Hand-over after the visit to a crop-spraying contractor

They spray rice, orchards and steep fields for growers, fly their own machines and mend them in their own workshop. They want an agricultural spraying quadcopter drone. We would build 1,000 a year.

What it must do:
- Carry 50 litres (50 kg) of spray. Their flight permission is drawn up for 51.4 kg ready to fly, battery in and tank empty.
- Put out 16 L/min in all, with droplet size adjustable in flight.
- Stay up for 7 minutes from a full tank on one battery.
- Show how much liquid is left, and stop spraying when it runs out.
- Land with a full tank if a job is called off, at twice its standing weight.
- Give the pilot a forward view, also at dusk. A radar may be added later, on four M4 screws in a 62 x 47 mm pattern.

What it must fit:
- Their battery: 18 cells, 68.4 V, 30 Ah, 13.5 kg, 272 x 118 mm and 318 mm tall, lowered in from above. Each narrow side has two upright grooves and a sprung latch, and the connector faces down from a shoulder at the rear. It gives 240 A steadily and 360 A for 10 seconds.
- A 3.5 m square take-off mat, rotors turning.
- A covered trailer, 1.5 x 1.5 m inside and 1.0 m high.
- A 110 mm filling funnel.

How it is used:
- One person readies it for flight or for the trailer without tools. It must refuse to start if anything is left unsecured.
- 0 to 40 °C, with dust, rain, farm chemicals and a hose-down every evening.
- A broken blade or arm is changed at the field edge with hand tools. The tank comes out without taking the frame apart.

We have our own machining, welding, sheet-metal, printing and assembly shops. Regular suppliers do castings, pressings, mouldings, forgings, springs, composites, rubber, extrusions and circuit boards.

# The design

**What the rotors must lift**

At take-off the permitted mass is 51.4 + 50 = 101.4 kg, so each rotor hovers at 101.4 × 9.81 / 4 = 249 N. For gusts and climbs I let a single rotor reach 560 N for a moment. That sizes the arms. The landing case is twice the weight, 1,990 N, on the feet.

**Rotor size, between mat and trailer**

Hover power falls as rotors grow, so the mat invites large ones. At 3.5 m they could be 1.6 m across, but the arms would then be 920 mm long and the folded pods would span 1.42 m of the 1.5 m trailer. Rotors of 1.2 m fold easily but take about 18% more power. I choose 1,422 mm on 780 mm arms, which leaves about 170 mm between front and rear blade circles.

Each propeller needs about 16 N m at 1,550 rpm. Four of them take 4 × 16 × 162 = 10.4 kW at the shafts, or about 165 A from the battery after losses. The battery's 360 A then allows about 1.7 times the loaded weight in thrust. The flight controller must hold the four drives to that sum.

The motors drive the hubs directly: 138 x 25 mm stators rated at 18 N m, 42 N m peak, against 16 N m in hover and 35 N m at 560 N. Two 6003 bearings carry each shaft.

**Folding four long arms past each other**

An arm that folds downward would need 780 mm plus a pod, and the hinges stand only 500 to 615 mm above the ground. The arms therefore swing sideways through 129° and lie along the body. The two on each side end on the same line in plan, so the frame rises 11° toward the nose and the two fold planes are tilted. The front tubes lie about 180 mm above the rear ones, centre to centre.

At full thrust the fold sees 560 N × 0.78 m = 437 N m. The upper stop face and the lower lug are 63 mm apart, so the hinge bush takes about 7 kN of the 18 kN it bears, or 48 MPa on 12 x 12 mm. Steel-backed PTFE bushes take that at rest. One 12 mm shoulder screw passes through both ears and both lugs.

A screwed collar could lock the arm, but it shows poorly whether it is tight. I use a lever whose cam hook pulls a catch pin and closes in 30°. A ball detent holds it shut, and eccentric bushes at its pivot take up play. A magnet in the hook faces a switch in the arm. It answers only when the arm is home and the lever shut, and otherwise arming is blocked.

The arm tubes are carbon, 50 mm with a 2 mm wall. At the sleeve's mouth the bending is 560 × 0.676 = 379 N m on 3,480 mm³, or 109 MPa.

**A frame that leaves the middle open**

Tank and battery both drop in from above, so a central plate is out. Two 25 x 50 x 2.5 mm aluminium box beams run along the sides. At each end, two identical die-cast halves make a box with the hinge ears. Milled brackets join boxes to beams, and dowels line up the hinge bores. With both front rotors at 560 N, and no relief from the masses they lift, each beam carries about 469 N m at the weighing seat's front screw hole, 342 mm behind the hinge line, where the tank's weight comes in. That is about 129 MPa on 3,630 mm³.

The skids are bent 32 x 2 mm tube. With both front arms folded, both rear ones open and the tank empty, the mass centre lies well back. Rear arms, front arms, battery and the rest give (12.6 × 738 + 11.2 × 353 + 13.5 × 210 - 19.4 × 10) / 56.7 = 280 mm behind the rotor centre. With the battery out as well it is (12.6 × 738 + 11.2 × 353 - 19.4 × 10) / 43.2 = 302 mm. Straight rear legs would put their feet at 212 mm, and it would tip backward. Each rear leg therefore bends back below its cross tube and sets its foot at 335 mm, which adds about 0.2 kg in all.

The front feet stand 316 mm ahead of the rotor centre, so each pair takes about half of the hard landing. At the estimated 106.7 kg that landing is 2,090 N, or 540 N a front foot. With 121 mm from foot to bend, the tube sees 49 MPa.

**Weighing the liquid**

A flow meter alone drifts and cannot see a partial fill, so the tank stands on load cells. Three always share the load, whereas a fourth would rock. Coned cups under the tank find the cells' buttons and leave 1.5 mm for heat growth. A level gauge senses through the sump wall and stops the pumps.

The tank is rotationally moulded HDPE with a 4 mm wall. At 1,000 a year that suits a large hollow shape with a deep sump. Below the neck only the outlet pierces the wall. Other fittings are welded on.

**Droplets without pressure**

Pressure nozzles tie droplet size to flow, so I use two spinning discs whose speed sets the droplets. They hang under the rear rotors, about 400 mm below the blades, in the downwash. Throwing 8 L/min at 10,000 rpm takes 0.133 kg/s × (0.041 m)² × 1,047 rad/s = 0.23 N m, against a rating of 0.25. The spray liquid cools the disc motors on its way.

Each disc has its own centrifugal pump. At 0.55 bar and 6,000 rpm it takes 0.045 N m, or 28 W of the motor's 30.

**Processes at 1,000 a year**

- Motor mounts, stator carriers, bell caps, leg sockets and frame halves are die-cast A380, with draft and ribs. Bores and seats are machined afterwards.
- Arm sleeves and lock handles are forged 6061, since they carry the fold and its lock.
- Blades are glass-filled nylon moulded round forged 7075 tangs. The tang bushes the eye, takes the pull and keeps the nylon thin enough to mould.
- Pod tubs, arm rests and battery guides are glass-filled nylon. Covers are ASA, and the trays PC-ABS.
- Weighing seats, tube clamps and feet are sawn from extrusions.

The rotor motors' stators and magnet rings, the pump and disc motors, controllers, load cells, meter, antennas, camera and arm tubes are bought.

**Leads and hoses through a moving joint**

Power pairs and signal cables run inside the arm tubes. Silicone bungs hold them, and a free loop crosses each fold. Each pair carries about 41 A in AWG10 to two bus bars in the tail. The spray hoses are tied outside the rear tubes. Both boards are potted. Water that enters a motor leaves by its air holes and four 6 mm drains.

**Building and mending**

The frame comes first, then the landing gear, fittings and electronics. The arms follow as finished units, then tank, propellers, covers and battery. A blade comes off with one shoulder bolt. An arm needs its lever opened and its hinge screw and leads undone, and a rear one its hose too. A front arm's power pair also has to be drawn out of the side beam, through which it runs to the tail. With battery and tail cover off, the tank lifts out once a plug, a tie and two hose nuts are free.

**Check against the brief**

- 50 L: estimated at 50.9 L, a thin margin; to be tested by filling.
- 51.4 kg ready to fly: missed on the present estimate. Pieces and wiring add up to about 56.7 kg. Before release the contractor must have the permission redrawn for the weighed mass, or frame, arms and tank must lose the 5.3 kg and whatever longer skids and the latch switches add, and their strength has to be worked out again. At 56.7 kg the rotor motors would hover at about 16.8 N m of their rated 18, so their heat has to be tested.
- 7 minutes: 30 Ah at 165 A for the rotors and 9.8 A for spraying and electronics gives 10.3 minutes, and about 9.6 at the estimated mass. To be tested.
- 16 L/min: sized for it, but pump and disc motors have only about 6% in hand. To be tested.
- Droplet size: adjustable. The finest, at 15,000 rpm, holds only up to 3.5 L/min a disc. At the full 16 L/min the discs reach only about 10,000 rpm. The contractor has yet to say whether those droplets are fine enough; if not, the discs need stronger motors, with fuses and leads to match.
- Liquid left and stop when empty: cells and gauge are fitted; accuracy to be tested.
- Mat: met, about 3.1 x 3.0 m with rotors turning.
- Trailer: met, about 1.15 m long, 1.27 m wide over the stowed blades and 0.85 m high.
- Battery: met; guides and socket follow its sizes, grooves and connector, and hover stays under 240 A.
- Funnel: met, 127 mm mouth.
- Landing at twice the weight: the present skid tube holds, at the estimated mass too, with 49 MPa against the 240 MPa or so at which 6061-T6 yields. Its sum has to be redone once the feet move, and the whole gear needs a drop test.
- One person, no tools: missed in part. The levers need no tools, but order matters. One side folds at a time, rear arm first. With both front arms folded, both rear ones open and the tank empty, the rear feet still stand 55 mm behind the mass centre, but only 33 mm with the battery out, so a push can tip it backward. With both rear arms folded, both front ones open and the battery out, the mass centre lies (11.2 × 733 + 12.6 × 367 + 19.4 × 10) / 43.2 = 302 mm ahead of the rotor centre. That is only 14 mm inside the front feet, so a push can tip it forward. Before release the rear feet must stand further back and the front ones further forward, but the folded rear nozzles hang close ahead of the front legs. How far the feet must go, and how nozzles and front legs pass each other, has to be worked out; the model has neither yet.
- Start blocked when unsecured: missed in part. Each arm and lever is sensed, but the filler lid's latch and the battery's latches are not. Before release each of these three needs a sealed switch that blocks arming, which takes more inputs on the boards and a larger tank plug. Where the switches sit and how their leads run has to be worked out; the model has none of the three yet.
- Forward view, dusk and radar: camera, headlamps and the four holes are there; the view is to be tested.
- Heat, chemicals and hose-down: to be tested.
- Field repair: met for blades, to be tested for arms. Hand tools are enough, but threading a front arm's power pair through the beam is slow work at a field edge. Each corner also has its own tube, drilled for that rotor's lean, so the contractor stocks four.
- Tank removal: met.

design.py (build123d, millimetres) builds the pieces and their assembly, and ends with product, the parts list, where each made piece names the folder of its shop programs. Its other words: bodies: what moves as one, the first standing still; joins: how the copies of a body hold; joints: a tree, each at 0 in the pose drawn; stops: copies that meet at the end of a range; followers: pushed along until they touch; order: each copy with the way it comes from, and how far; show: about six seconds of the product at work; bends: pressed aside as the other moves; carries: the load of its use; yearly: how many are made in a year; spec: the ratings, loads, sizes and flows of such a product; drives: what moves each axis; tools: tool points with their payload; balances: it walks, flies, swims or balances; harnesses: wires and cables with their ends, holds and runs, cut to length. Part 1 of 5:

FILE: design.py
"""Agricultural spraying quadcopter, 50 litres: four folding arms, drop-in tank, two pumps, two spinning-disc nozzles."""
import functools
import math

from build123d import *


# Frame: the beams rise toward the nose; the arms fold in two planes that rise toward the tail
FRAME_Z, FRAME_PITCH, FOLD_PITCH = 558, 11, 6.5
HINGE_X, HINGE_Y = 235, 294
BEAM_X, BEAM_W, BEAM_H, BEAM_WALL, BEAM_SETBACK = 170, 25, 50, 2.5, 36
BEAM_REACH = HINGE_Y / math.cos(math.radians(FRAME_PITCH))
BEAM_L = round(2 * (BEAM_REACH - BEAM_SETBACK))
BEAM_KINK = FRAME_PITCH + FOLD_PITCH
CLIP_Y, CLIP_Z, CLIP_D, CLIP_REACH = (-170, -50, 125), 14, 6, 11.5
WHIP_Y, WHIP_STUD = -150, 9.5
DRAFT, RIB_DRAFT, DIE_DRAFT, FORGE_DRAFT, SHUT_OFF = 1, 0.5, 2, 3, 3.5
WALL, LEAD_IN = 2.5, 0.5
CORNER_R, THIN_CORNER_R, RIB_ROOT_R = WALL / 2, 1, 0.6  # inside corners of mouldings
GATE_LAND = 2.5  # an upright band on a leaning wall, where a gate is cut off clear of the seats

# End frame half, from the hinge line
DECK_Z, DECK_T, DECK_TOP, RIB = 35, 3, 45, 3
EAR_TOP, EAR_DECK_T, EAR_RIB, EAR_RAMP = 50, 5, 4.5, (124, 152)
HINGE_PIN_D, BUSH_D, BUSH_L, FRAME_DOWEL = 12, 14, 12, (6, 20)
EAR_R, END_DEPTH, END_WALL_X, END_WALL_Y, END_WALL_T, END_WALL_DRAFT = 15, 62, (157, 138), (11.5, -58.5), 4, 1.6
END_WELLS, WELL_FLOOR = [(24, 2), (24, -49)], 7
MODULE_BOSSES = [(52, 7), (52, -54)]
TRAY_BOSSES = [(88, -54), (112, -54)]
BRACKET_BOLTS, BRACKET_DOWEL = [(BEAM_X, 5), (BEAM_X, -13)], (BEAM_X, -4)
TIE_MOUNT_X, TIE_MOUNT_H = 128, 4
DECK_WINDOW = [(66, -40), (146, -40), (146, 5), (66, 5)]
DECK_RIBS = [((0, -23), (24, 2)), ((0, -23), (24, -49)), ((24, 2), (64, -23)), ((24, -49), (64, -23))]
EAR_RIBS = [((150, -13), (170, -13)), ((170, 13), (170, -60)), ((170, -13), (199, -51)), ((170, -13), (235, 0)), ((200, 13), (200, -46)), ((150, -40), (170, -40))]
SPIGOT_END, TONGUE_T, TONGUE_END, LEAD_BORE = 88, 10, -21, 15

# Arm, from its hinge; x along the tube
ARM_SWEEP, ARM_L, ARM_OFFSET, FOLD = 39, 780, -20, 129
TUBE_D, TUBE_WALL, TUBE_FROM, TUBE_TO = 50, 2, 35, 711
SLEEVE_END, SLEEVE_D, SLEEVE_BORE, CABLE_WAY, LUG_Z, LUG_GAP = 104, 57, 50.2, 44, 33.8, 16
SLEEVE_PLAN = [(-18, -2), (12, -48), (58, -48), (58, 8), (22, 11), (-8, 17)]
SLEEVE_SIDE = [(-20, 35.5), (9, 35.5), (13, 41), (24, 41), (57, 17), (58, 0)]
CATCH_AT, CATCH_D, CATCH_L, CATCH_SLOT, CATCH_FLOOR = (38, -60), 8, 36, 17, -48
SLEEVE_SCREW_X = 85
SWITCH_X, SWITCH_HEAD, SWITCH_STUD = 21, 3.5, 6
BUNG_X, BUNG_T, BUNG_GRIP = 105, 10, 0.2
TUBE_WAYS, BRACKET_WAYS = {"power": (7, 0, 9.5), "signal": (5, 12, 4.4), "nozzle": (5, -12, 5.2)}, {"power": (0, -1, 9.5), "coax": (0, 6, 1.8)}
LOCK_AT, LOCK_OPEN, LOCK_HALF, HOOK_T, PAST_CENTRE = (4, -62), 30, 34.3, 14, 2
ECCENTRIC_D, ECCENTRIC_L, ECCENTRIC_THROW, ECCENTRIC_HEAD = 9, 14, 0.5, 5
DETENT_AT, DETENT_D, BALL_D, PLUNGER_L, PLUNGER_GAP, PLUNGER_STROKE = (48.5, -57.5), 2.5, 3.5, 14, 0.3, 1
HANDLE_PLAN = [(0, -8), (22, -15), (52, -14), (92, 4), (130, 9), (152, 4), (154, 9), (131, 15), (91, 10), (51, -8), (23, -9), (4, -1)]
HANDLE_SIDE = [(-5, 26), (30, 23), (92, 12), (160, 8)]
HOOK_BACK, HOOK_NOSE, HOOK_RAMP = 8, 13, 24
TAIL_ANGLE, TAIL_L = 217, 22

# Landing gear
SKID_D, SKID_WALL, SKID_BEND, SKID_Z = 32, 2, 65, 22
LEG_Y, LEG_SPLAY, LEG_RAKE = 235.5, 9.5, {"front": -8.5, "rear": 22}
LEG_START, LEG_SOCKET_END, LEG_BOLT, LEG_BOSS, FORK_BOLTS, FORK_PLAY = 44, 100, 72, 20.5, (-14, 14), 0.1
LEG_BORE, LEG_CORE = SKID_D + 0.1, 30  # as bored for the 32 mm tube, and as cast at its floor
MOUTH_STOCK = (0.4, 0.8)  # on the cast socket's mouth, at its sides and at the parting
ARCH = [(-255, SKID_Z), (-135, 150), (155, 150), (265, SKID_Z), (580, SKID_Z)]
KNEE_Z = 215  # here the rear leg bends back, so that its foot stands behind the mass centre even with only the front arms folded
CROSS_D, CROSS_WALL, CROSS_Z, CROSS_GAP = 25, 1.5, {"front": 325, "rear": 295}, 21
TEE_BOLTS, TEE_TUBE_BOLT, TEE_BOSS = [(23, 24), (23, -24)], 44, 7
FOOT_Y, FOOT_L, FOOT_HALF = (-316, 335), 46, 21

# Pod, from the crossing of tube and rotor shaft; x outward. Each level: height, half outline
POD_TOP = (40, [(-143, 30), (-137, 40), (-80, 41), (-52, 60), (0, 79), (52, 62), (78, 32), (84, 12)])
POD_WAIST = (26, [(-145, 36), (-139, 46), (-82, 47), (-54, 66), (0, 83), (54, 66), (84, 35), (92, 14)])
POD_CHINE = (-30, [(-144, 31), (-138, 41), (-82, 40), (-52, 50), (0, 60), (46, 51), (74, 28), (82, 11)])
POD_FLOOR = (-44, [(-88, 22), (-82, 30), (-68, 34), (-50, 38), (0, 42), (40, 37), (61, 22), (67, 9)])
POD_ROLL = {"front left": 187, "front right": -7, "rear left": 6, "rear right": 174}  # about the tube, from the fold's axis
CLAMP_X, SADDLE_PITCH, KEY_PIN, KEY_DEPTH = -103, 25, (5, 16), 2.5
CLAMP_BOLTS = [(CLAMP_X + x, y) for x in (-SADDLE_PITCH, SADDLE_PITCH) for y in (-33, 33)]
CLAMP_L, CLAMP_T, CLAMP_STRAP, CLAMP_BOSS_Z = 66, 8, 4, 0.5  # its ears stay 1.5 off the bosses, so the screws set the grip
TUB_POSTS, TUB_POST_Z = [(-58, 22), (-58, -22), (51, 0)], 3
TUB_RIB_T, TUB_RIB_H, TUB_RIB_Y, TUB_RIB_KNEE = 1.5, 12, 18.5, 16
TUB_CROSS_RIBS = [(-24, -70, 70), (-9, -TUB_RIB_Y, TUB_RIB_Y), (TUB_RIB_KNEE, -70, -TUB_RIB_Y), (TUB_RIB_KNEE, TUB_RIB_Y, 70), (34, -70, 70)]  # x, from y, to y
ESC_SIZE, ESC_TOP, ESC_BOLTS = (78, 76, 34), 20, [(x, y) for x in (-22, 22) for y in (-44, 44)]
SPAR_EDGE = [(-128, 10), (-78, 5), (-64, 5), (-41, ESC_TOP + 0.5), (-14, ESC_TOP + 1), (34, 32)]
HOOD_BOLTS, HOOD_TOP, HOOD_BOSS_Z = [(-110, 19), (-110, -19)], 71, 29
LAMP_HOLE, PHASE_HOLE = (-86, 0), (0, 61)
AIR_HOLES, AIR_HOLE_D = [(0, -61), (44, -42), (56, -23), (56, 23), (44, 42)], 15
MOTOR_DRAINS, DRAIN_D = [(x, y) for x in (-38, 38) for y in (-8, 8)], 6  # one for each pocket inside the stator, through carrier and deck
AIR_SLOTS = [*((-46, -26, y) for y in (-22, -15, -8, 8, 15, 22)), *((-80, -54, y) for y in (-7, 0, 7))]
POD_LAMP, HOOD_WINDOW = (18, 58, 28), (25, HOOD_TOP - 4)

# Motor, 138 x 25 stator
MOTOR_D, STATOR_D, STATOR_BORE, STACK = 148, 138, 96, (60, 85)
RING_Z, RING_BORE, CAP_TOP, CAP_VANES = (55, 92), 144, 104, 14
STATOR_SEAT, RING_SEAT = STATOR_BORE - 0.06, RING_BORE - 0.06
SLOTS, POLES = 36, 42
SHAFT_D, BEARING_D, BEARING_W, BEARING_Z = 17, 35, 10, (40, 76)  # bearing 6003
JOURNAL_D, BEARING_SEAT = SHAFT_D - 0.01, BEARING_D - 0.02  # g6 and N7: the bell slides in and out by hand
PRELOAD_SPRING, SHIM_T = (17.8, 21.6, 0.3, 1.2), 0.3  # bore, outside, sheet, working height
BALANCE_R, BALANCE_Z = 62, 101.3
CARRIER_BOLTS = [(x, y) for x in (-24, 24) for y in (-24, 24)]
HUB_BOLTS = [(x, y) for x in (-15, 15) for y in (-17, 17)]

# Propeller: 250 N and 16 N m at 1,550 rpm, 560 N and 35 N m at 2,300 rpm; a moist blade is stable in torsion to 2,600 rpm
# Each row: radius, leading edge, trailing edge, pitch angle, thickness, rise, camber
PIVOT_R, HUB_T, ROOT_T, ROOT_R, PLATE_T, FRICTION_T, FRICTION_SQUEEZE = 45, 12, 12, 17, 6, 1, 0.1
BLADE_Z = CAP_TOP + HUB_T + FRICTION_T + ROOT_T / 2
BLADE_ROWS = [(54, 14.2, -14.2, 0, 11.6, 0, 0), (76, 19.5, -25, 5, 9.8, 0, 0.5), (102, 25, -38, 16, 7.3, 0, 1.8), (132, 29, -54, 21, 6.5, 0, 3.4),
              (172, 33, -61, 21, 6.4, 0, 4.8), (225, 36, -58, 19, 6.3, 0, 5.4), (300, 41, -48, 15, 6.2, 0, 5.5), (400, 42, -32, 12, 6.2, -1, 4.7),
              (500, 43, -20, 10, 5.8, -3, 4), (580, 42, -12, 9, 4.8, -6, 3.4), (640, 36, -9, 8, 3.6, -10, 2.8),
              (682, 25, -11, 7, 3, -15, 2.1), (711, 12, -16, 7, 2.5, -20, 1.5)]
# Each station of the aerofoil: its share of the chord, of the thickness and of the camber
AEROFOIL = [(0, 0, 0), (0.06, 0.55, 0.3), (0.18, 0.9, 0.7), (0.35, 1, 0.98), (0.6, 0.93, 0.92), (0.82, 0.56, 0.53), (1, 0, 0)]
GATE_FLAT, NECK_END, TANG_BORE, TANG_HUB, TANG_FLANGE = 0.8, 130, 10.05, 19, 27
# The tang's half width and thickness at the first rows
TANG_ROWS, TANG_KEYS = [(10.5, 4.6), (16.5, 4), (17, 2.6), (8, 2.2)], [(x, y) for x in range(36, 70, 11) for y in (-6, 6)]
BLADE_SWING, STOW_ANGLE = (-98, 106), {"front": 14, "rear": 28}
ROTOR_ANGLE = {"front left": -65, "front right": 41, "rear left": 49, "rear right": -40}

# Tank. Each facet: three corners on the right side; the left is its mirror image
TANK_WALL, TANK_ROUND, TANK_BLEND, BOSS_ROUND, TANK_PARTING, SEAT_TILT = 4, 10, 8, 6, 15, 1.5
METER_WALL_Y, SUMP_Y, KEEL_Z = 70, 22, 150
CHANNEL_HALF, CHANNEL_DEPTH, SPINE_HALF, SPINE_Y = 42, 8, 28, 75
PAD_PLAN, PAD_T, INSERT_D, INSERT_L, SPARE_INSERTS = [(59, -67), (59, 25), (47, 47)], 8, 4, 6, [(-48, -56), (48, -56)]
GAUGE_AT, GAUGE_THREAD, GAUGE_L, SOCKET_D, SOCKET_L = (60, SUMP_Y, 174), 18, 22, 26, 12
OUTLET_Z, OUTLET_L, OUTLET_BORE = 158, 18, 25
NECK_AT, NECK_TILT, NECK_D, GASKET_D, MOUTH_D = (-106, TANK_PARTING, 804), 15, 192, 160, 127
COLLAR_BOLT_R, COLLAR_H, COLLAR_LIP = 86, 15, 5
LID_R, LID_HINGE, LID_OPEN, BAIL_AT, BAIL_H, BAIL_W, BAIL_WIRE = 101, (108, 0, 5), 218, (-106, 0, -34), 46, 44, 2.5
LATCH_PRELOAD, TAB_Y, NIB_H, NIB_SLOPE = 0.4, 14.5, 0.5, 25
CELL_SIZE, CELL_TOP, CELL_BOLT, BUTTON_D = (56, 46, 14), 24, 23, 24
CUP_DEPTH, CUP_PLAY, CUP_CATCH = 8.5, 1.5, 6
SEAT_Y, SEAT_H, SEAT_L, SEAT_BOLT, CUP_FLOOR = 78, 9, 44, 36, 3
SHELF_T, SHELF_BEND_Y, SHELF_RUN, SHELF_HALF, SHELF_TIP = 5, 22, 39, 60, 32

# Spray train, from the middle of the manifold: 8 L/min a side against the 0.55 bar of meter, hose and valve takes 0.045 N m at 6,000 rpm
UNION_THREAD, UNION_PITCH, STUB_D, STUB_L, STUB_THREAD_END, GASKET_T = 52, 2, 45, 46, 29, 1.7
NUT_AT, NUT_L, NUT_LIP, NUT_THREAD_END, CAP_FLANGE = 37, 23, 3, 7.5, 3.2
PORT_AT = STUB_L + GASKET_T
PUMP_FRONT, PUMP_OUTLET, PUMP_BACK, PUMP_R, PUMP_BOLT = 71, 79, 91, 35.5, 28
PUMP_WALL, PUMP_EYE, PILOT_R, PILOT_L, MOTOR_SPIGOT, UNION_GASKET = 3, 24, 19.05, 4.5, 2, (39, 49.5, 2)
IMPELLER_R, VANE_Z, VANES, RUNNING_GAP, CUTWATER, VOLUTE_WAIST = 22, 8, 5, 0.4, (4.5, 23), 31
HOSE_D, HOSE_BORE, HOSE_THREAD, HOSE_PITCH, HOSE_NUT_L, HOSE_NUT_LIP, HOSE_NUT_THREAD_END, BARB = 14, 10, 16, 1.5, 19, 5, 6.5, (50, 61)
METER_Z, METER_PORT_X, METER_PORT_Y, METER_PORT_Z, METER_BOLTS = 362, 13.5, 46, 17, [(x, y) for x in (-30.5, 30.5) for y in (-35, 35)]
SPRAY_HOSE_D, HOSE_TIES = 12, range(230, 561, 110)
STALK_X, STALK_L, STALK_FLANGE, STALK_BOLT_R, NOZZLE_BOLT_R = 11, 146, 33, 28, 12
NOZZLE_D, NOZZLE_L, DISC_D, INLET_DROP = 54, 78, 84, 16
# A disc takes 0.23 N m and 4.2 A to throw 8 L/min at 10,000 rpm; the finest spray, at 15,000 rpm, is for up to 3.5 L/min
NOZZLE_MOTOR_L, NOZZLE_AMPS, DUCT_R, DUCT_D, VALVE_THREAD = 62, 4.2, 20.3, 7.5, 10

# Battery, 18 cells, 30 Ah  #
VOLTS = 68.4
BATTERY, BATTERY_AT = (272, 118, 318), (0, 210, 385)
GUIDE_Y, GUIDE_W, GUIDE_TOP, GUIDE_T, GUIDE_BOLTS, RAIL_Y, LATCH_Z = 178, 52, 150, 21, [(168, -13), (201, -13)], 12, 92
GUIDE_FOOT, GUIDE_FLARE, RAIL_TOP, RAIL_H, GROOVE_MOUTH, LATCH_BARB, SOCKET_GAP = 58, (7, 22), 112, 6, (8, 14), 2.5, 1.5
HOSE_EAR, LEDGE_ROOT_R, FLARE_R = (GUIDE_W / 2 + 7, 55), 1, 10
BAR_SIZE, BAR_Y, BAR_Z, BAR_FIX, BAR_STUDS = (124, 14, 3), (-24, -44), 14, (-10, 10), (-55, -32, 32, 55)
BAR_TOP, FUSE_PITCH, FUSE_D, FUSE_TAG = BAR_Z + BAR_SIZE[2], 41, 17.5, 0.8
FUSE_POST = (BAR_FIX[0], BAR_Y[1] - FUSE_PITCH)
SHIELD_PLAN, SHIELD_HEM, SHIELD_Z, SHIELD_T, SHIELD_POSTS = (-63, 63, -65, -19.5), 38, 44, 2, [(-36, -57), (36, -57)]

# Trays and covers
TRAY_PLAN = [(182, -64), (182, -108), (92, -112), (80, -188)]
TRAY_FLOOR, BOARD_LIFT, CATCH_Y, DAM_GAP, DAM_T, POTTING_COVER = 16, 8, -88, 1.5, 1.8, 2.5
TRAY_WEB = [(100, -47), (95, -110.5)]
TRAY_WEB_CREST = [(-48, 50), (-57, 60), (-72, 60), (-106, DECK_TOP)]  # y and z
BOARD_SIZE, BOARD_Y, BOARD_HOLES = (140, 84, 1.6), -137, [(-64, -36), (64, -36), (-64, 36), (64, 36), (0, 0)]
RADIO_AT, RADIO_BOLT, RADIO_H, COAX_H = (137, -86), 33, 17, 5
COAX_PORTS, DATA_PORTS = [(-14, 8), (14, 8)], [(-13, -8), (13, -8)]  # SMA and JST GH sockets
CONTROLLER_PORTS = {"power": ((-18, -52, 15), (7.3, 4.3, 6)), "data": ((6, -52, 15), (14.2, 4.6, 3))}  # Micro-Fit and JST GH sockets
CAMERA_BOLTS, CAMERA_Y, BRACKET_T = [(-22, -150), (22, -150)], -170, 2
LAMP_MOUTH = [(86, 674), (120, 692), (176, 674), (178, 578), (140, 567), (93, 612)]
LAMP_FLOOR = [(114, 666), (126, 676), (166, 670), (169, 592), (140, 584), (120, 620)]
LAMP_AT, LAMP_LEAN, LAMP_PITCH = (143, -438, 632), 4, 40
HORN_AT, HORN_D, HORN_TOP = (160, -296), 30, 763
COVER_SCREW, COVER_SPACER, COVER_TAB_T = {"front": (-204, 15), "rear": (185, 15)}, {"front": 3.1, "rear": 4.5}, 2.1
COVER_SIDE = [(189.5, 0, 540), (187, 0, 683), (189.5, 100, 540)]
NOSE_CORNER = [(80, -495, 666), (182, -449, 666), (80, -497, 608)]
NOSE_FACETS = [COVER_SIDE, NOSE_CORNER,
               [(0, -258, 752), (107, -258, 752), (0, -445, 708)], [(0, -445, 708), (80, -445, 708), (0, -484, 683)],
               [(0, -484, 683), (80, -484, 683), (0, -495, 666)], [(0, -495, 666), (80, -495, 666), (0, -497, 608)],
               [(107, -258, 752), (187, -300, 686), (118, -445, 708)], [(107, -258, 752), (187, -300, 686), (187, -176, 668)],
               [(0, -176, 668), (100, -176, 668), (0, -174, 600)]]
BROW_FACETS = [COVER_SIDE, NOSE_CORNER, [(120, -476, 700), (187, -447, 679), (120, -400, 704)], [(120, -476, 700), (80, -495, 679), (120, -400, 704)],
               [(80, -495, 666), (80, -400, 666), (81, -495, 700)], [(0, -380, 700), (100, -380, 700), (0, -340, 670)]]
TANK_BAY = [[(0, -260, 752), (75, -260, 752), (0, -257, 630)], [(75, -260, 752), (187, -186, 668), (74, -257, 630)]]
NOSE_CHANNEL = [[(0, -258, 746), (60, -258, 746), (0, -445, 703)], [(62, -258, 746), (64, -410, 711), (72, -258, 754)],
                [(64, -410, 711), (34, -442, 704), (72, -414, 718)], [(0, -442, 704), (34, -442, 704), (0, -449, 709)]]
NOSE_HEM = [(-520, 608), (-484, 608), (-455, 573), (-369, 573), (-364, 658), (-281, 667.5), (-276, 639), (-160, 617)]
TAIL_FACETS = [COVER_SIDE, [(0, 280, 628), (100, 280, 628), (0, 455, 616)], [(0, 455, 616), (80, 455, 616), (0, 486, 596)],
               [(0, 486, 596), (80, 486, 596), (0, 488, 530)], [(88, 486, 596), (187, 432, 596), (88, 488, 530)],
               [(118, 280, 628), (187, 280, 590), (108, 455, 616)], [(0, 235, 622), (100, 235, 622), (0, 165, 585)], [(0, 165, 585), (100, 165, 585), (0, 163, 540)]]
TAIL_CHANNEL = [[(0, 280, 620), (60, 280, 620), (0, 455, 609)], [(66, 280, 620), (56, 455, 609), (80, 280, 629)]]
BATTERY_BAY = [(143, 100), (143, 262), (131, 275), (62, 275), (48, 305)]
TAIL_HEM = [(150, 556), (268, 533), (271, 549.5), (355, 559), (363, 512), (440, 520), (500, 536)]

# Sockets of the two boards, J1 onward: place on the board, and the net of each pin  #
# Empty ways key the power trunk and the receiver, so that no plug fits a socket with its supply on other pins
CAN_NODE = ["+12V", "CANH", "CANL", "GND"]
DATA_TRUNK, POWER_TRUNK = ["CANH", "CANL", "GND", "PWM3", "PWM4"], ["+68V_NOSE", "GND", "+68V_FLIGHT", "GND", "", ""]
MAIN_SOCKETS = {"power trunk": (-56, -12, POWER_TRUNK), "data trunk": (58, -12, DATA_TRUNK),
                "controller power": (-16, 9, ["+68V_FC", "GND"]),
                "controller data": (4, 24, ["CANH", "CANL", "SBUS", "TX", "RX", "PWM1", "PWM2", "PWM3", "PWM4", "GND"]),
                "receiver": (-52, 8, ["+12V", "SBUS", "TX", "RX", "GND", ""]), "positioning": (52, 8, CAN_NODE), "weighing": (26, 8, CAN_NODE),
                "right drive": (30, 27, ["CANH", "CANL", "GND", "PWM1", "RPM1"]), "left drive": (-30, 27, ["CANH", "CANL", "GND", "PWM2", "RPM2"]),
                "right lock": (47, 27, ["+5V", "LOCK1", "GND"]), "left lock": (-47, 27, ["+5V", "LOCK2", "GND"]),
                "right lamp": (50, -32, ["+12V_LAMP", "LAMP"]), "left lamp": (-50, -32, ["+12V_LAMP", "LAMP"])}
SPRAY_SOCKETS = {"feed": (-14, 12, ["GND", "+68V"]), "power trunk": (58, -12, POWER_TRUNK), "data trunk": (-58, -12, DATA_TRUNK),
                 "left nozzle": (55, 8, ["+68V_DISC1", "GND", "DISC1", "TACHO1"]), "right nozzle": (-55, 8, ["+68V_DISC2", "GND", "DISC2", "TACHO2"]),
                 "left drive": (32, 33, ["CANH", "CANL", "GND", "PWM3", "RPM3"]), "right drive": (-32, 33, ["CANH", "CANL", "GND", "PWM4", "RPM4"]),
                 "left lock": (46, 33, ["+5V", "LOCK3", "GND"]), "right lock": (-46, 33, ["+5V", "LOCK4", "GND"]),
                 "left weighing": (56, 22, CAN_NODE), "right weighing": (-56, 22, CAN_NODE),
                 "tank": (8, 24, ["+68V_PUMP", "GND", "PUMP1", "+68V_PUMP", "GND", "PUMP2", *CAN_NODE, "+5V", "LEVEL", "GND", "GND"])}

# Arm rest, from the beam's outer face
REST_W, REST_RUN, REST_BOLTS, LINER_T = 34, 215, [(y, z) for y in (-24, 24) for z in (-9, 9)], 3
REST_RIB, REST_WEB = 2, 2
REST_REACH = HINGE_X - ARM_OFFSET - BEAM_X - BEAM_W / 2
REST_RISE = REST_RUN * math.tan(math.radians(BEAM_KINK))

PITCH = {3: 0.5, 4: 0.7, 5: 0.8, 6: 1, 8: 1.25}
X, Y, Z = Vector(1, 0, 0), Vector(0, 1, 0), Vector(0, 0, 1)

BODY = Pos(0, 0, FRAME_Z) * Rot(-FRAME_PITCH, 0, 0)
ENDS = {"front": BODY * Pos(0, -BEAM_REACH, 0) * Rot(BEAM_KINK, 0, 0), "rear": BODY * Pos(0, BEAM_REACH, 0) * Rot(BEAM_KINK, 0, 180)}
FLIP = Rot(0, 180, 0)
HINGE = Pos(HINGE_X, 0, 0) * Rot(0, 0, -ARM_SWEEP)
NECK = Pos(NECK_AT) * Rot(0, -NECK_TILT, 0)
SEAT_TOP = Pos(0, 0, SEAT_H + 3) * Rot(FRAME_PITCH + SEAT_TILT, 0, 0)
SHELF_ANGLE = FOLD_PITCH + SEAT_TILT
SHELF_TOP = Pos(0, SHELF_BEND_Y, -2.5 * SHELF_T) * Rot(-SHELF_ANGLE, 0, 0) * Pos(0, 0, 2.5 * SHELF_T)
SEATS = [BODY * Pos(side * BEAM_X, SEAT_Y, BEAM_H / 2) for side in (-1, 1)]
CELLS = [*(seat * SEAT_TOP * Rot(0, 0, turn) for seat, turn in zip(SEATS, (90, -90))), ENDS["front"] * Pos(0, 0, -DECK_TOP) * SHELF_TOP * Pos(0, SHELF_RUN, 0)]
MANIFOLD = Pos(0, SUMP_Y + OUTLET_L + PORT_AT, OUTLET_Z)
METER = Pos(0, METER_WALL_Y + PAD_T, METER_Z) * Rot(90, 180, 0)
METER_AXIS_Y = METER.position.Y + METER_PORT_Z
GAUGE = Pos(GAUGE_AT) * Rot(-90, 0, 0)


def point(frame, *at):
    return (frame * Pos(*at)).position


def way(frame, direction):
    return point(frame, direction) - frame.position


def facing(at, out):
    """A place whose z points along out."""
    return Location(Plane(Vector(at), z_dir=Vector(out)))


def polar(r, angle):
    return r * math.cos(math.radians(angle)), r * math.sin(math.radians(angle))


def both_sides(half):
    """Points and their mirror images in x, in the order of an outline."""
    return [*half, *((-x, y) for x, y in half[::-1] if x)]


def both_flanks(half):
    """The same in y."""
    return [*half, *((x, -y) for x, y in half[::-1] if y)]


def inset(points, by):
    """The corners of an outline whose sides have moved inward."""
    corners = [Vector(p) for p in points]
    turn = math.copysign(1, sum(a.cross(b).Z for a, b in zip(corners, corners[1:] + corners[:1])))
    normals = [Z.cross(b - a).normalized() * turn for a, b in zip(corners[-1:] + corners, corners)]
    return [tuple(p + (m + n) * (by / (1 + m.dot(n))))[:2] for p, m, n in zip(corners, normals, normals[1:] + normals[:1])]


def outline(points, radius=0):
    with BuildSketch() as sketch:
        with BuildLine():
            Polyline(points, close=True)
        make_face()
        if radius:
            fillet(sketch.vertices(), radius)
    return sketch.face()


def oblong(x0, x1, y0, y1, radius=0):
    return outline([(x0, y0), (x1, y0), (x1, y1), (x0, y1)], radius)


def prism(face, z0, z1, draft=0, plane=Plane.XY):
    """A face drawn from z0 to z1; with draft it narrows on the way."""
    with BuildPart() as body:
        extrude(face, abs(z1 - z0), taper=draft)
    solid = body.solid() if body.solid().center().Z * (z1 - z0) > 0 else body.solid().mirror(Plane.XY)
    return plane.location * Pos(0, 0, z0) * solid


def parted(face, below, above, draft, plane=Plane.XY):
    """A face drawn both ways from the parting plane."""
    return prism(face, 0, above, draft, plane) + prism(face, 0, -below, draft, plane)


def post(at, d, z0, z1, draft=DRAFT):
    """A round boss or core pin, d across at z0, narrowing toward z1."""
    plane, h = Plane((*at, z0), z_dir=(0, 0, z1 - z0)), abs(z1 - z0)
    return Solid.make_cone(d / 2, d / 2 - h * math.tan(math.radians(draft)), h, plane) if draft else Solid.make_cylinder(d / 2, h, plane)


def rib(a, b, t, z0, z1, draft=DRAFT):
    a, b = Vector(a), Vector(b)
    n = Z.cross(b - a).normalized() * (t / 2)
    return prism(outline([a - n, b - n, b + n, a + n]), z0, z1, draft)


def rod(a, b, d):
    a, b = Vector(a), Vector(b)
    return Solid.make_cylinder(d / 2, (b - a).length, Plane(a, z_dir=b - a))


def turned(profile):
    """Points (radius, z) revolved about z."""
    with BuildPart() as body:
        revolve(Plane.XZ * outline(profile), Axis.Z)
    return body.solid()


def lead_in(at, inward, d):
    """The chamfer at the mouth of a bore."""
    return facing(at, inward) * post((0, 0), d + 2 * LEAD_IN, 0, 2 * LEAD_IN, 45)


def ring(bore, d, z0, z1):
    return turned([(bore / 2, z0), (d / 2, z0), (d / 2, z1), (bore / 2, z1)])


def faceted(facets, inside, wall=0, mirrored=True):
    """The body round the point inside that flat facets bound, each moved inward by wall."""
    body = Solid.make_box(900, 900, 900, Plane(Vector(inside) - Vector(450, 450, 450)))
    for corners in facets:
        for side in (1, -1) if mirrored else (1,):
            a, b, c = (Vector(side * x, y, z) for x, y, z in corners)
            out = (b - a).cross(c - a).normalized()
            out *= math.copysign(1, out.dot(a - Vector(inside)))
            if side > 0 or abs(out.X) > 1e-6:
                body = body.split(Plane(a - out * wall, z_dir=out), Keep.BOTTOM)
    return body


def bent(points, radius, d, bore=0):
    """Tube or wire along straights and bends of one radius."""
    with BuildPart() as body:
        with BuildLine() as path:
            FilletPolyline(points, radius=radius)
        with BuildSketch(Plane(Vector(points[0]), z_dir=Vector(points[1]) - Vector(points[0]))):
            Circle(d / 2)
            if bore:
                Circle(bore / 2, mode=Mode.SUBTRACT)
        sweep(path=path.wire())
    return body.part


def hole(at, along, d, depth, **finish):
    return {"at": tuple(at), "along": tuple(along), "d": d, "depth": depth, **finish}


def tapped(at, along, size, depth):
    """A hole tapped to depth, and drilled two pitches deeper."""
    return hole(at, along, round(size - PITCH[size] + 0.01, 1), depth + 2 * PITCH[size], tap=size, tap_depth=depth)


def reamed(at, along, d, depth, chamfer=0):
    return hole(at, along, round(d - 0.3, 1), depth, ream=d, **({"countersink": round(d + 2 * chamfer, 1)} if chamfer else {}))


def drill(holes):
    """Cuts the holes, with their drill points, from the part being built."""
    for h in holes:
        r, depth = h.get("ream", h["d"]) / 2, h["depth"]
        mouth = [(h["tap"] / 2, 0), (h["tap"] / 2, h["tap_depth"]), (r, h["tap_depth"])] if "tap" in h else [(r, 0)]
        if "countersink" in h:
            mouth = [(h["countersink"] / 2, 0), (r, h["countersink"] / 2 - r)]
        add(facing(h["at"], h["along"]) * turned([(0, 0), *mouth, (r, depth), (0, depth + 0.6 * r)]), mode=Mode.SUBTRACT, clean=False)


def cut(*solids):
    add(list(solids), mode=Mode.SUBTRACT)


def round_end(solid, end, radius):
    """A solid with the edges of its lower (0) or upper (-1) face rounded."""
    return solid.fillet(radius, solid.faces().sort_by(Axis.Z)[end].edges())


def inside_corners(part):
    """The sharp edges at which two faces turn toward each other."""
    normals = {}
    for face in part.faces():
        for edge in face.edges().filter_by(lambda e: e.length > 0.01):
            normals.setdefault(edge, []).append(face.normal_at(edge @ 0.5))
    return ShapeList(edge for edge, (a, *others) in normals.items() for b in others
                     if a.get_angle(b) > 30 and part.is_inside(edge @ 0.5 + (a - b).normalized() * 0.05))


def roots(part, features):
    """The inside corners at which features meet the rest of a part."""
    return inside_corners(part).filter_by(lambda edge: any(feature.is_inside(edge @ 0.5, 0.01) for feature in features))


def rooted_post(at, d, z0, z1):
    """A screw boss on a wall at z0, with its root rounded."""
    with BuildPart() as boss:
        add([post(at, d, z0, z1), post(at, d + 1.5, z0, z0 - math.copysign(1, z1 - z0), 0)])
        fillet(inside_corners(boss.part), RIB_ROOT_R)
    return boss.solid()


# ---------------------------------------------------------------- frame and landing gear

def fork(end, side):
    """A leg socket's place: on the beam's centre line, x outboard."""
    return BODY * Pos(side * BEAM_X, math.copysign(LEG_Y, LEG_RAKE[end]), 0) * Rot(LEG_RAKE[end], 0, 90 - 90 * side)


def rest(end, side):
    """An arm rest's place on the beam: up for a front arm, down for a rear one."""
    run = REST_RUN / math.cos(math.radians(BEAM_KINK))
    return BODY * Rot(180 * (end == "rear"), 0, 0) * Pos(side * (BEAM_X + BEAM_W / 2), run - BEAM_REACH, 0) * Rot(BEAM_KINK, 0, 90 - 90 * side)


def guide(side):
    """A battery guide's place: y up, z toward the battery."""
    return Location(Plane((side * (BEAM_X - BEAM_W / 2), GUIDE_Y, BATTERY_AT[2]), x_dir=(0, -side, 0), z_dir=(-side, 0, 0)))


def rivet_nuts(side):
    """Thread size and place of a beam's flush rivet nuts."""
    centre, half = BODY * Pos(side * BEAM_X, 0, 0), BEAM_W / 2
    return [*((4, rest(end, side) * facing((0, y, z), X)) for end in ENDS for y, z in REST_BOLTS),
            *((4, centre * facing((0, SEAT_Y + y, BEAM_H / 2), Z)) for y in (-SEAT_BOLT, SEAT_BOLT)),
            *((4, centre * facing((-side * half, y, CLIP_Z - CLIP_REACH), X * -side)) for y in CLIP_Y),
            *((5, centre * facing((-side * half, y, z), X * -side)) for y, z in GUIDE_BOLTS), (5, centre * facing((0, WHIP_Y, -BEAM_H / 2), -Z))]


def cover_nut(end, side):
    """Where a cover is screwed to a beam's outer face."""
    return BODY * facing((side * (BEAM_X + BEAM_W / 2), *COVER_SCREW[end]), X * side)


def beam_holes(side):
    here = (BODY * Pos(side * BEAM_X, 0, 0)).inverse()
    through = [tuple(point(here * fork(end, side), 0, 0, z))[1:] for end in ENDS for z in FORK_BOLTS]
    return [*(hole((BEAM_W / 2, y, z), -X, 5.2, BEAM_W + 1) for y, z in through),
            *(hole((here * place).position, way(here * place, -Z), d + 2, 4, countersink=d + 3.5) for d, place in rivet_nuts(side)),
            *(hole((here * cover_nut(end, side)).position, X * -side, 6, 4) for end in ENDS)]


def make_beam(side):
    with BuildPart() as beam:
        with BuildSketch(Plane.XZ):
            RectangleRounded(BEAM_W, BEAM_H, 3)
            RectangleRounded(BEAM_W - 2 * BEAM_WALL, BEAM_H - 2 * BEAM_WALL, 0.5, mode=Mode.SUBTRACT)
        extrude(amount=BEAM_L / 2, both=True)
        drill(beam_holes(side))
    return beam.part


LOCK_IN_END = tuple(point(HINGE, LOCK_AT[0], LOCK_AT[1] + ECCENTRIC_THROW))[:2]
STOP_POST = tuple(point(HINGE * Pos(LOCK_AT) * Rot(0, 0, TAIL_ANGLE - LOCK_OPEN), 16, -6.7))[:2]


def end_plan(by=0):
    """The deck's outline. The edge from hinge to lock is the open stop of the arm."""
    tip = HINGE_X + EAR_R * math.tan(math.radians(FOLD / 2))
    heel = tip - (EAR_R + END_DEPTH) * math.tan(math.radians(ARM_SWEEP))
    with BuildSketch() as plan:
        add(outline(inset(both_sides([(heel, -END_DEPTH), (tip, EAR_R)]), by)))
        fillet(plan.vertices().group_by(Axis.Y)[-1], EAR_R - by)
        fillet(plan.vertices().group_by(Axis.Y)[0], 10 - by)
    return plan.face()


@functools.cache
def end_frame_casting():
    """Half an end frame: a ribbed deck on two walls, thicker and deeper toward the hinge ear at each end. Two halves make a box."""
    floor, ear_floor, windows = DECK_Z + DECK_T, DECK_Z + EAR_DECK_T, (DECK_WINDOW, [(-x, y) for x, y in DECK_WINDOW])
    foot, crest = EAR_RAMP
    with BuildPart() as half:
        add(prism(end_plan(), DECK_Z, EAR_TOP, DIE_DRAFT))
        cut(prism((end_plan(RIB) & oblong(-foot, foot, -80, 30)).face(), DECK_TOP, floor, 3))
        cut(*(prism((end_plan(EAR_RIB) & oblong(s * (foot + RIB), s * 300, -80, 30)).face(), EAR_TOP, ear_floor, 3) for s in (1, -1)))
        for ribs, t, z0, z1 in ((DECK_RIBS, RIB, floor, DECK_TOP), (EAR_RIBS, EAR_RIB, ear_floor, EAR_TOP)):
            add([rib((s * a[0], a[1]), (s * b[0], b[1]), t, z0, z1 - 1, 3) for a, b in ribs for s in (1, -1)])
        add([prism(outline(inset(w, -RIB), 11), floor, DECK_TOP - 0.5, 3) for w in windows])
        for spots, d in ((MODULE_BOSSES + TRAY_BOSSES, 12), (END_WELLS, 22)):
            add([post(at, d, floor, DECK_TOP, 3) for at in both_sides(spots)])
        for spots, d in ((BRACKET_BOLTS + [BRACKET_DOWEL], 12), ([LOCK_IN_END], 18), ([(HINGE_X, 0)], 26)):
            add([post(at, d, ear_floor, EAR_TOP, 3) for at in both_sides(spots)])
        cut(prism(outline(both_sides([(foot, DECK_TOP), (crest, EAR_TOP), (crest, EAR_TOP + 1)])), -80, 80, plane=Plane.XZ))
        add([rib((-x, y), (x, y), END_WALL_T, DECK_Z, 0, END_WALL_DRAFT) for x, y in zip(END_WALL_X, END_WALL_Y)])
        add([post(at, 19, DECK_Z, 0, DIE_DRAFT) for at in both_sides(END_WELLS)])
        add([rib((s * x, y), (s * x, wall), 17, DECK_Z, 0, DIE_DRAFT) for (x, y), wall in zip(END_WELLS, END_WALL_Y) for s in (1, -1)])
        add([post(at, 7, DECK_Z, 24, 3) for at in both_sides([STOP_POST])])
        cut(*(post(at, 14, DECK_TOP, WELL_FLOOR, DIE_DRAFT) for at in both_sides(END_WELLS)))
        cut(*(prism(outline(w, 8), EAR_TOP, DECK_Z, 3) for w in windows), *(post(at, 3.1, DECK_TOP, DECK_Z, DIE_DRAFT) for at in both_sides(MODULE_BOSSES + TRAY_BOSSES)))
        for spots, d in (([(HINGE_X, 0)], HINGE_PIN_D), ([LOCK_IN_END], ECCENTRIC_D), ([BRACKET_DOWEL], FRAME_DOWEL[0]), (BRACKET_BOLTS, 5.2)):
            cut(*(post(at, d - 0.4, EAR_TOP, DECK_Z, 1.5) for at in both_sides(spots)))
    return half.part


END_FRAME_HOLES = [*(hole((x, y, WELL_FLOOR), -Z, 5.2, WELL_FLOOR + 1) if x > 0 else tapped((x, y, 0), Z, 5, WELL_FLOOR + 2) for x, y in both_sides(END_WELLS)),
                   *(tapped((x, y, DECK_TOP), -Z, 4, 11.5) for x, y in both_sides(MODULE_BOSSES + TRAY_BOSSES)),
                   *(hole((x, y, EAR_TOP), -Z, 5.2, EAR_TOP - DECK_Z + 1) for x, y in both_sides(BRACKET_BOLTS)),
                   *(reamed((x, y, z), along, d, EAR_TOP - DECK_Z + 2, LEAD_IN)
                     for at, d, z, along in ((LOCK_IN_END, ECCENTRIC_D, EAR_TOP, -Z), ((HINGE_X, 0), HINGE_PIN_D, EAR_TOP, -Z), (BRACKET_DOWEL, FRAME_DOWEL[0] + 0.03, DECK_Z, Z))
                     for x, y in both_sides([at]))]


def make_end_frame_half():
    with BuildPart() as half:
        add(end_frame_casting())
        drill(END_FRAME_HOLES)
    return half.part


def spigot(end):
    """The beam's direction (y) as its bracket sees it."""
    return Rot(BEAM_KINK * (1 if end == "rear" else -1), 0, 0)


def bracket_profile(end):
    """Two tongues that lie between the decks, and a spigot for the beam."""
    h, slope, inner = BEAM_H / 2 - BEAM_WALL - 0.15, way(spigot(end), Y), DECK_Z - TONGUE_T
    tip = [tuple(point(spigot(end), 0, SPIGOT_END, z))[1:] for z in (-h, h)]
    root = [(26, z - (y - 26) * slope.Z / slope.Y) for y, z in tip]
    with BuildSketch() as profile:
        add(outline([(TONGUE_END, -DECK_Z), (15, -DECK_Z), root[0], *tip, root[1], (15, DECK_Z), (TONGUE_END, DECK_Z), (TONGUE_END, inner), (13, inner), (13, -inner),
                     (TONGUE_END, -inner)]))
        fillet(profile.vertices().filter_by(lambda v: abs(v.X - 13) < 0.01), 5.5)
        fillet(profile.vertices().filter_by(lambda v: v.X > 60), 4)
        fillet(profile.vertices().filter_by(lambda v: abs(v.X - 26) < 0.01), 7)
    return profile.face()


def bracket_holes(end):
    here = (ENDS[end] * Pos(BEAM_X, 0, 0)).inverse()
    bolts = [tuple(point(here * fork(end, 1), 0, 0, z))[1:] for z in FORK_BOLTS]
    return [hole(point(spigot(end), 0, SPIGOT_END, 0), way(spigot(end), -Y), LEAD_BORE, SPIGOT_END - 10),
            *(hole((BEAM_W / 2 - BEAM_WALL, y, z), -X, 5.2, BEAM_W - 3) for y, z in bolts),
            *(tapped((0, y, s * DECK_Z), Z * -s, 5, TONGUE_T + 2) for _, y in BRACKET_BOLTS for s in (1, -1)),
            *(reamed((0, BRACKET_DOWEL[1], s * DECK_Z), Z * -s, FRAME_DOWEL[0] - 0.03, TONGUE_T + 2, LEAD_IN) for s in (1, -1))]


BRACKET_HALF = BEAM_W / 2 - BEAM_WALL - 0.2


def make_beam_bracket(end):
    with BuildPart() as bracket:
        extrude(Plane.YZ * bracket_profile(end), BRACKET_HALF, both=True)
        drill(bracket_holes(end))
    return bracket.part


LEG = Rot(0, 180 - LEG_SPLAY, 0)


def leg_socket_core(length=0):
    return LEG * post((0, 0), LEG_CORE, LEG_START, LEG_SOCKET_END + 1 + length, -0.7)


def leg_socket_casting():
    """A fork that straddles the beam, over a splayed socket for the leg."""
    gap, (side, crest) = BEAM_W / 2 + FORK_PLAY, (LEG_SOCKET_END + stock for stock in MOUTH_STOCK)
    drafted_mouth = prism(outline(both_sides([(LEG_BOSS, 0), (LEG_BOSS, side), (0, crest)])), -LEG_BOSS, LEG_BOSS, plane=Plane.YZ)
    with BuildPart() as socket:
        add(parted(outline([(gap, 22), (gap + 4.5, 22), (gap + 4.5, -26), (26, -41), (-gap - 4.5, -46), (-gap - 4.5, 22), (-gap, 22), (-gap, -38), (gap, -38)]), 21, 21,
                   0.7, Plane.XZ))
        add(prism(outline(both_sides([(22, -60), (22, 0), (9, 23)])), -40, 40, plane=Plane.YZ), mode=Mode.INTERSECT)
        add(LEG * (turned([(0, LEG_START - 3), (LEG_BOSS - 1, LEG_START - 2.5), (LEG_BOSS - 1, crest + 1), (0, crest + 1)]) & drafted_mouth))
        add([LEG * Pos(0, 0, LEG_BOLT) * Rot(turn, 0, 0) * post((0, 0), 14, 14, LEG_BOSS, 5) for turn in (90, -90)])
        cut(leg_socket_core())
    return socket.part


LEG_SOCKET_HOLES = [*(hole((BEAM_W / 2 + 5, 0, z), -X, 5.2, BEAM_W + 11) for z in FORK_BOLTS), hole(point(LEG, 0, LEG_BOSS, LEG_BOLT), -Y, 5.2, 2 * LEG_BOSS + 1)]


def make_leg_socket():
    """Its bore is parallel, so the leg bears on its whole length."""
    with BuildPart() as socket:
        add(leg_socket_casting())
        split(bisect_by=Plane(LEG).offset(LEG_SOCKET_END), keep=Keep.BOTTOM)
        cut(LEG * post((0, 0), LEG_BORE, LEG_START, LEG_SOCKET_END + 1, 0), LEG * lead_in((0, 0, LEG_SOCKET_END), -Z, LEG_BORE))
        drill(LEG_SOCKET_HOLES)
    return socket.part


def on_leg(end, side, z):
    """Where a leg's centre line is at the height z."""
    leg = fork(end, side) * LEG
    return leg.position + way(leg, Z) * ((z - leg.position.Z) / way(leg, Z).Z)


def skid_points(side):
    toe, heel = (on_leg(end, side, SKID_Z) for end in ENDS)
    splay = side * math.tan(math.radians(LEG_SPLAY))
    arch = [Vector(toe.X + (heel.X - toe.X) * (y - toe.Y) / (heel.Y - toe.Y) - splay * (z - SKID_Z), y, z) for y, z in ARCH]
    return [point(fork("front", side) * LEG, 0, 0, LEG_START), toe, *arch, on_leg("rear", side, KNEE_Z), point(fork("rear", side) * LEG, 0, 0, LEG_START)]


def feet(side):
    toe, heel = (on_leg(end, side, SKID_Z) for end in ENDS)
    run = heel - toe
    return [Location(Plane(toe + run * ((y - toe.Y) / run.Y), x_dir=run.cross(Z), z_dir=Z)) for y in FOOT_Y]


def skid_holes(side):
    legs = [fork(end, side) * LEG for end in ENDS]
    return [*(hole(point(leg, 0, SKID_D / 2 + 1, LEG_BOLT), way(leg, -Y), 5.5, SKID_D + 2) for leg in legs),
            *(hole(point(foot, SKID_D / 2 + 1, 0, 0), way(foot, -X), 4.5, SKID_D + 2) for foot in feet(side))]


def make_skid(side):
    with BuildPart() as skid:
        add(bent(skid_points(side), SKID_BEND, SKID_D, SKID_D - 2 * SKID_WALL))
        drill(skid_holes(side))
    return skid.part


def foot_profile():
    with BuildSketch() as profile:
        add(outline(both_sides([(13, -SKID_Z), (FOOT_HALF, -11), (FOOT_HALF, 9)]), 3))
        Circle(SKID_D / 2, mode=Mode.SUBTRACT)
        Rectangle(SKID_D, SKID_D, align=(Align.CENTER, Align.MIN), mode=Mode.SUBTRACT)
    return profile.face()


FOOT_HOLES = [hole((FOOT_HALF, 0, 0), -X, 4.5, 2 * FOOT_HALF + 1)]


def make_foot():
    with BuildPart() as foot:
        extrude(Plane.XZ * foot_profile(), FOOT_L / 2, both=True)
        drill(FOOT_HOLES)
    return foot.part


def cross_half(end):
    return round(on_leg(end, 1, CROSS_Z[end]).X - CROSS_GAP)


def cross_tube_holes(end):
    return [hole((s * (on_leg(end, 1, CROSS_Z[end]).X - TEE_TUBE_BOLT), 0, CROSS_D / 2), -Z, 4.5, CROSS_D + 1) for s in (1, -1)]


def make_cross_tube(end):
    with BuildPart() as tube:
        with BuildSketch(Plane.YZ):
            Circle(CROSS_D / 2)
            Circle(CROSS_D / 2 - CROSS_WALL, mode=Mode.SUBTRACT)
        extrude(amount=cross_half(end), both=True)
        drill(cross_tube_holes(end))
    return tube.part


def tee_bolts(hand):
    return [tuple(point(Rot(0, 0, -hand * LEG_SPLAY), x, y))[:2] for x, y in TEE_BOLTS]


def tee_bores(hand):
    return [Rot(0, 0, -hand * LEG_SPLAY) * rod((0, -45, 0), (0, 45, 0), SKID_D), rod((0, 0, 0), (65, 0, 0), CROSS_D)]

def make_tee_clamp(hand):
    """Half of the clamp between a leg (near y) and a cross tube (x); the other hand closes it."""
    lean, split = Rot(0, 0, -hand * LEG_SPLAY), 0.5
    plan = [tuple(point(lean, x, y))[:2] for x, y in ((23, 36), (-23, 36), (-23, -36), (23, -36))]
    with BuildPart() as clamp:
        add([lean * rod((0, -42, 0), (0, 42, 0), SKID_D + 7), rod((0, 0, 0), (60, 0, 0), CROSS_D + 7)])
        add(prism(oblong(5, 60, -45, 45), 0, 4))
        add(prism(outline([*plan, (56, -17), (56, 17)]), split, 25, DRAFT), mode=Mode.INTERSECT)
        add([*(post(at, 10, split, TEE_BOSS) for at in tee_bolts(hand)), post((TEE_TUBE_BOLT, 0), 10, 10, 17)])
        cut(*tee_bores(hand))
        cut(*(post(at, 4.4, 0, 20, 0) for at in [*tee_bolts(hand), (TEE_TUBE_BOLT, 0)]))
    return clamp.part


def rest_profile(by=0):
    """A bracket whose jaw opens outboard; with by, what lies inside its rim."""
    x, z, r = REST_REACH, REST_RISE, TUBE_D / 2 + LINER_T
    with BuildSketch() as profile:
        add(outline(inset([(0, -20), (10, -20), (x + 14, z - r - 8), (x + 14, z + r + 6), (x - 22, z + r + 11), (x - 46, z + 14), (21, 37), (0, 22)], by)))
        add(Pos(x, z) * outline(both_flanks([(4, r + by - 2), (16, r + by)])), mode=Mode.SUBTRACT)
        with Locations((x, z)):
            Circle(r + by, mode=Mode.SUBTRACT)
    return profile.face()


def make_arm_rest():
    """Rounded pockets core it from both sides, down to a middle web."""
    with BuildSketch() as cells:
        add(rest_profile(WALL + THIN_CORNER_R))
        Rectangle(10 + 2 * THIN_CORNER_R, 100, mode=Mode.SUBTRACT)
        with Locations((43, 37)):
            with GridLocations(16, 0, 4, 1):
                Rectangle(REST_RIB + 2 * THIN_CORNER_R, 200, mode=Mode.SUBTRACT)
            with GridLocations(0, 18, 1, 7):
                Rectangle(200, REST_RIB + 2 * THIN_CORNER_R, mode=Mode.SUBTRACT)
    mouths = [Face(cell.outer_wire().offset_2d(THIN_CORNER_R)) for cell in cells.faces() if cell.area > 3]
    pockets = [Plane.XZ * round_end(prism(mouth, REST_W / 2, REST_WEB / 2, 0.7), 0, RIB_ROOT_R) for mouth in mouths]
    with BuildPart() as bracket:
        add(parted(rest_profile(), REST_W / 2, REST_W / 2, 0.5, Plane.XZ))
        add(parted(oblong(0, 4.5, -16, 16), 31, 31, 0.5, Plane.XZ))
        fillet(inside_corners(bracket.part), RIB_ROOT_R)
        cut(*pockets, *(pocket.mirror(Plane.XZ) for pocket in pockets))
        cut(*(rod((0, y, z), (4.5, y, z), 4.5) for y, z in REST_BOLTS))
    return bracket.part


def liner_profile():
    """Its lips close behind the middle of the folded tube."""
    with BuildSketch() as profile:
        Circle(TUBE_D / 2 + LINER_T)
        Circle(TUBE_D / 2, mode=Mode.SUBTRACT)
        add(oblong(8, 40, -40, 40), mode=Mode.SUBTRACT)
    return profile.face()


def make_rest_liner():
    with BuildPart() as liner:
        extrude(Plane.XZ * liner_profile(), REST_W / 2 - 2, both=True)
    return liner.part


def seat_profile():
    front, back = (tuple(point(SEAT_TOP, 0, y, 0))[1:] for y in (-29, 29))
    with BuildSketch() as profile:
        add(outline([(-42, 0), (42, 0), (42, 3), (back[0], 3), back, front, (front[0], 3), (-42, 3)]))
        add(outline([(-14, 2.5), (16, 2.5), (16, 12.5), (-14, 6)], 1), mode=Mode.SUBTRACT)
    return profile.face()


SEAT_HOLES = [*(hole((0, y, 3), -Z, 4.5, 4) for y in (-SEAT_BOLT, SEAT_BOLT)),
              *(tapped(point(SEAT_TOP, 0, y, 0), way(SEAT_TOP, -Z), 4, 9) for y in (-CELL_BOLT, CELL_BOLT))]


def make_weighing_seat():
    with BuildPart() as seat:
        extrude(Plane.YZ * seat_profile(), SEAT_L / 2, both=True)
        drill(SEAT_HOLES)
    return seat.part


SHELF_WINDOW = [(-36, -50), (36, -50), (36, -30), (-36, -30)]


def shelf_foot_plan():
    with BuildSketch() as plan:
        add(oblong(-SHELF_HALF, SHELF_HALF, -END_DEPTH, SHELF_BEND_Y))
        add(outline(SHELF_WINDOW, 8), mode=Mode.SUBTRACT)
        with Locations(both_sides(MODULE_BOSSES)):
            Circle(2.25, mode=Mode.SUBTRACT)
    return plan.face()


def shelf_tongue_plan():
    with BuildSketch() as plan:
        add(outline(both_sides([(SHELF_HALF, 0), (SHELF_HALF, 20), (SHELF_TIP, SHELF_RUN + 22)])))
        with Locations((-CELL_BOLT, SHELF_RUN), (CELL_BOLT, SHELF_RUN)):
            Circle(2.25, mode=Mode.SUBTRACT)
    return plan.face()


def make_weighing_shelf():
    """Hangs under the front end frame and carries the front weighing module."""
    with BuildPart() as shelf:
        extrude(shelf_foot_plan(), SHELF_T, -Z)
        revolve(shelf.faces().sort_by(Axis.Y)[-1], Axis((0, SHELF_BEND_Y, -2.5 * SHELF_T), -X), SHELF_ANGLE)
        add(SHELF_TOP * prism(shelf_tongue_plan(), 0, -SHELF_T))
    return shelf.part


def guide_bolts(side):
    return [tuple(point(guide(side).inverse() * BODY, 0, y, z))[:2] for y, z in GUIDE_BOLTS]


def guide_plan(side, by=0):
    """The foot reaches back, so that the ledge lies under the battery's middle."""
    w = GUIDE_W / 2
    corners = [(w, -16), (w, GUIDE_TOP), (-w, GUIDE_TOP), (-w, 60), (-GUIDE_FOOT, 8), (-GUIDE_FOOT, -16)]
    return outline(inset([(side * x, y) for x, y in corners], by), 5 - by)


def guide_body(side, wall=0, plan=None):
    """Its top flares toward the beam; with wall, the room inside."""
    depth, length = GUIDE_FLARE
    flare = Plane((0, GUIDE_TOP - length, GUIDE_T), z_dir=(0, depth, length)).offset(-wall)
    return prism(plan or guide_plan(side, wall), 0, GUIDE_T - wall, DRAFT).split(flare, Keep.BOTTOM)


def guide_web(side):
    """The channel's web with the two bolt bosses, rounded at their roots."""
    with BuildPart() as web:
        add(guide_body(side))
        cut(guide_body(side, 3, oblong(-200, 200, -200, 200)))
        fillet(web.edges().sort_by_distance((0, GUIDE_TOP - GUIDE_FLARE[1], GUIDE_T - 3))[0], FLARE_R)
        add([post(at, 16, GUIDE_T - 2.8, 0) for at in guide_bolts(side)])
        fillet(inside_corners(web.part), RIB_ROOT_R)
    return web.solid()


def make_battery_guide(side):
    """A channel on the beam's inner face, with two pointed rails, a ledge, a window for the battery's latch, and an ear for the hose tie."""
    x, y, toe, heel = side * HOSE_EAR[0], HOSE_EAR[1], side * (GUIDE_W / 2 - 3), side * (3 - GUIDE_FOOT)
    with BuildPart() as channel:
        add(guide_body(side))
        add(prism(oblong(x - 9, x + 9, y - 12, y + 12, 1.5), 0, 3, DRAFT))
        fillet(inside_corners(channel.part), RIB_ROOT_R)
        cut(*(prism(oblong(x - 2.5, x + 2.5, y + dy - 1.25, y + dy + 1.25, 1), 3, 0, -DRAFT) for dy in (-6.5, 6.5)))
        room = guide_body(side, 3)
        cut(room.fillet(CORNER_R, room.edges().filter_by(lambda edge: edge.bounding_box().min.Z > 1)))
        add(guide_web(side))
        rail = prism(outline(both_sides([(1.5, -2), (1.5, RAIL_TOP - 6), (0.6, RAIL_TOP)])), GUIDE_T, GUIDE_T + RAIL_H, DRAFT)
        add([Pos(x, 0, 0) * rail for x in (-RAIL_Y, RAIL_Y)])
        add(rib((toe, -2), (heel, -2), 4, GUIDE_T, GUIDE_T + 20, 0.5))
        add([rib((side * x, -14), (side * x, -2), 2.5, GUIDE_T, GUIDE_T + 16) for x in range(18, -GUIDE_FOOT, -17)])
        fillet(inside_corners(channel.part).filter_by(lambda edge: edge.center().Z > GUIDE_T - 0.1), LEDGE_ROOT_R)
        cut(*(round_end(post(at, 11, GUIDE_T, 4), 0, RIB_ROOT_R) for at in guide_bolts(side)), *(post(at, 5.5, 0, 5, 0) for at in guide_bolts(side)))
        cut(prism(oblong(-8, 8, LATCH_Z - 12, LATCH_Z, 1), GUIDE_T, GUIDE_T - 4, DRAFT))
    return channel.part


# ---------------------------------------------------------------- arm and lock

def make_arm_tube(name):
    """Drilled in a jig: the hole for the pod's key pin sets the rotor's cant."""
    with BuildPart() as tube:
        with BuildSketch(Plane.YZ.offset(TUBE_FROM)):
            Circle(TUBE_D / 2)
            Circle(TUBE_D / 2 - TUBE_WALL, mode=Mode.SUBTRACT)
        extrude(amount=TUBE_TO - TUBE_FROM)
        cut(rod((SLEEVE_SCREW_X, 0, -30), (SLEEVE_SCREW_X, 0, 30), 5.1), Rot(POD_ROLL[name], 0, 0) * post((ARM_L + CLAMP_X, 0), KEY_PIN[0] + 0.05, 0, 30, 0))
    return tube.part


def make_bung(bore, ways):
    """Grips the leads in an arm tube or a beam bracket. Once they are threaded, it takes them through its slits and is pushed home along them."""
    with BuildPart() as bung:
        with BuildSketch():
            Circle(bore / 2 + BUNG_GRIP)
            for x, y, d in ways.values():
                with Locations(Pos(x, y) * Rot(0, 0, math.degrees(math.atan2(y, x)))):
                    Circle(d / 2, mode=Mode.SUBTRACT)
                    Rectangle(bore, 1, align=(Align.MIN, Align.CENTER), mode=Mode.SUBTRACT)
        extrude(amount=BUNG_T / 2, both=True)
    return bung.part


@functools.cache
def arm_sleeve_forging():
    x, y = CATCH_AT
    with BuildPart() as sleeve:
        add(parted(outline(SLEEVE_PLAN, 8), 42, 42, FORGE_DRAFT))
        add(prism(outline(both_flanks(SLEEVE_SIDE)), -30, 70, plane=Plane.XZ), mode=Mode.INTERSECT)
        add(Pos(0, ARM_OFFSET, 0) * Rot(0, 90, 0) * turned([(0, 24), (27, 24), (30.5, 32), (30.5, 56), (SLEEVE_D / 2, 66), (SLEEVE_D / 2, SLEEVE_END),
                                                            (0, SLEEVE_END + 2)]))
        add(parted(outline([(x - 16, -42), (x - 9, y - 9), (x + 17, y - 9), (x + 19, -42)], 7), CATCH_L / 2, CATCH_L / 2, FORGE_DRAFT))
        add([post((SLEEVE_SCREW_X, ARM_OFFSET), 16, s * 22, s * 31, 15) for s in (1, -1)])
    return sleeve.part


SWITCH = facing((SWITCH_X, CATCH_FLOOR, 0), -Y)
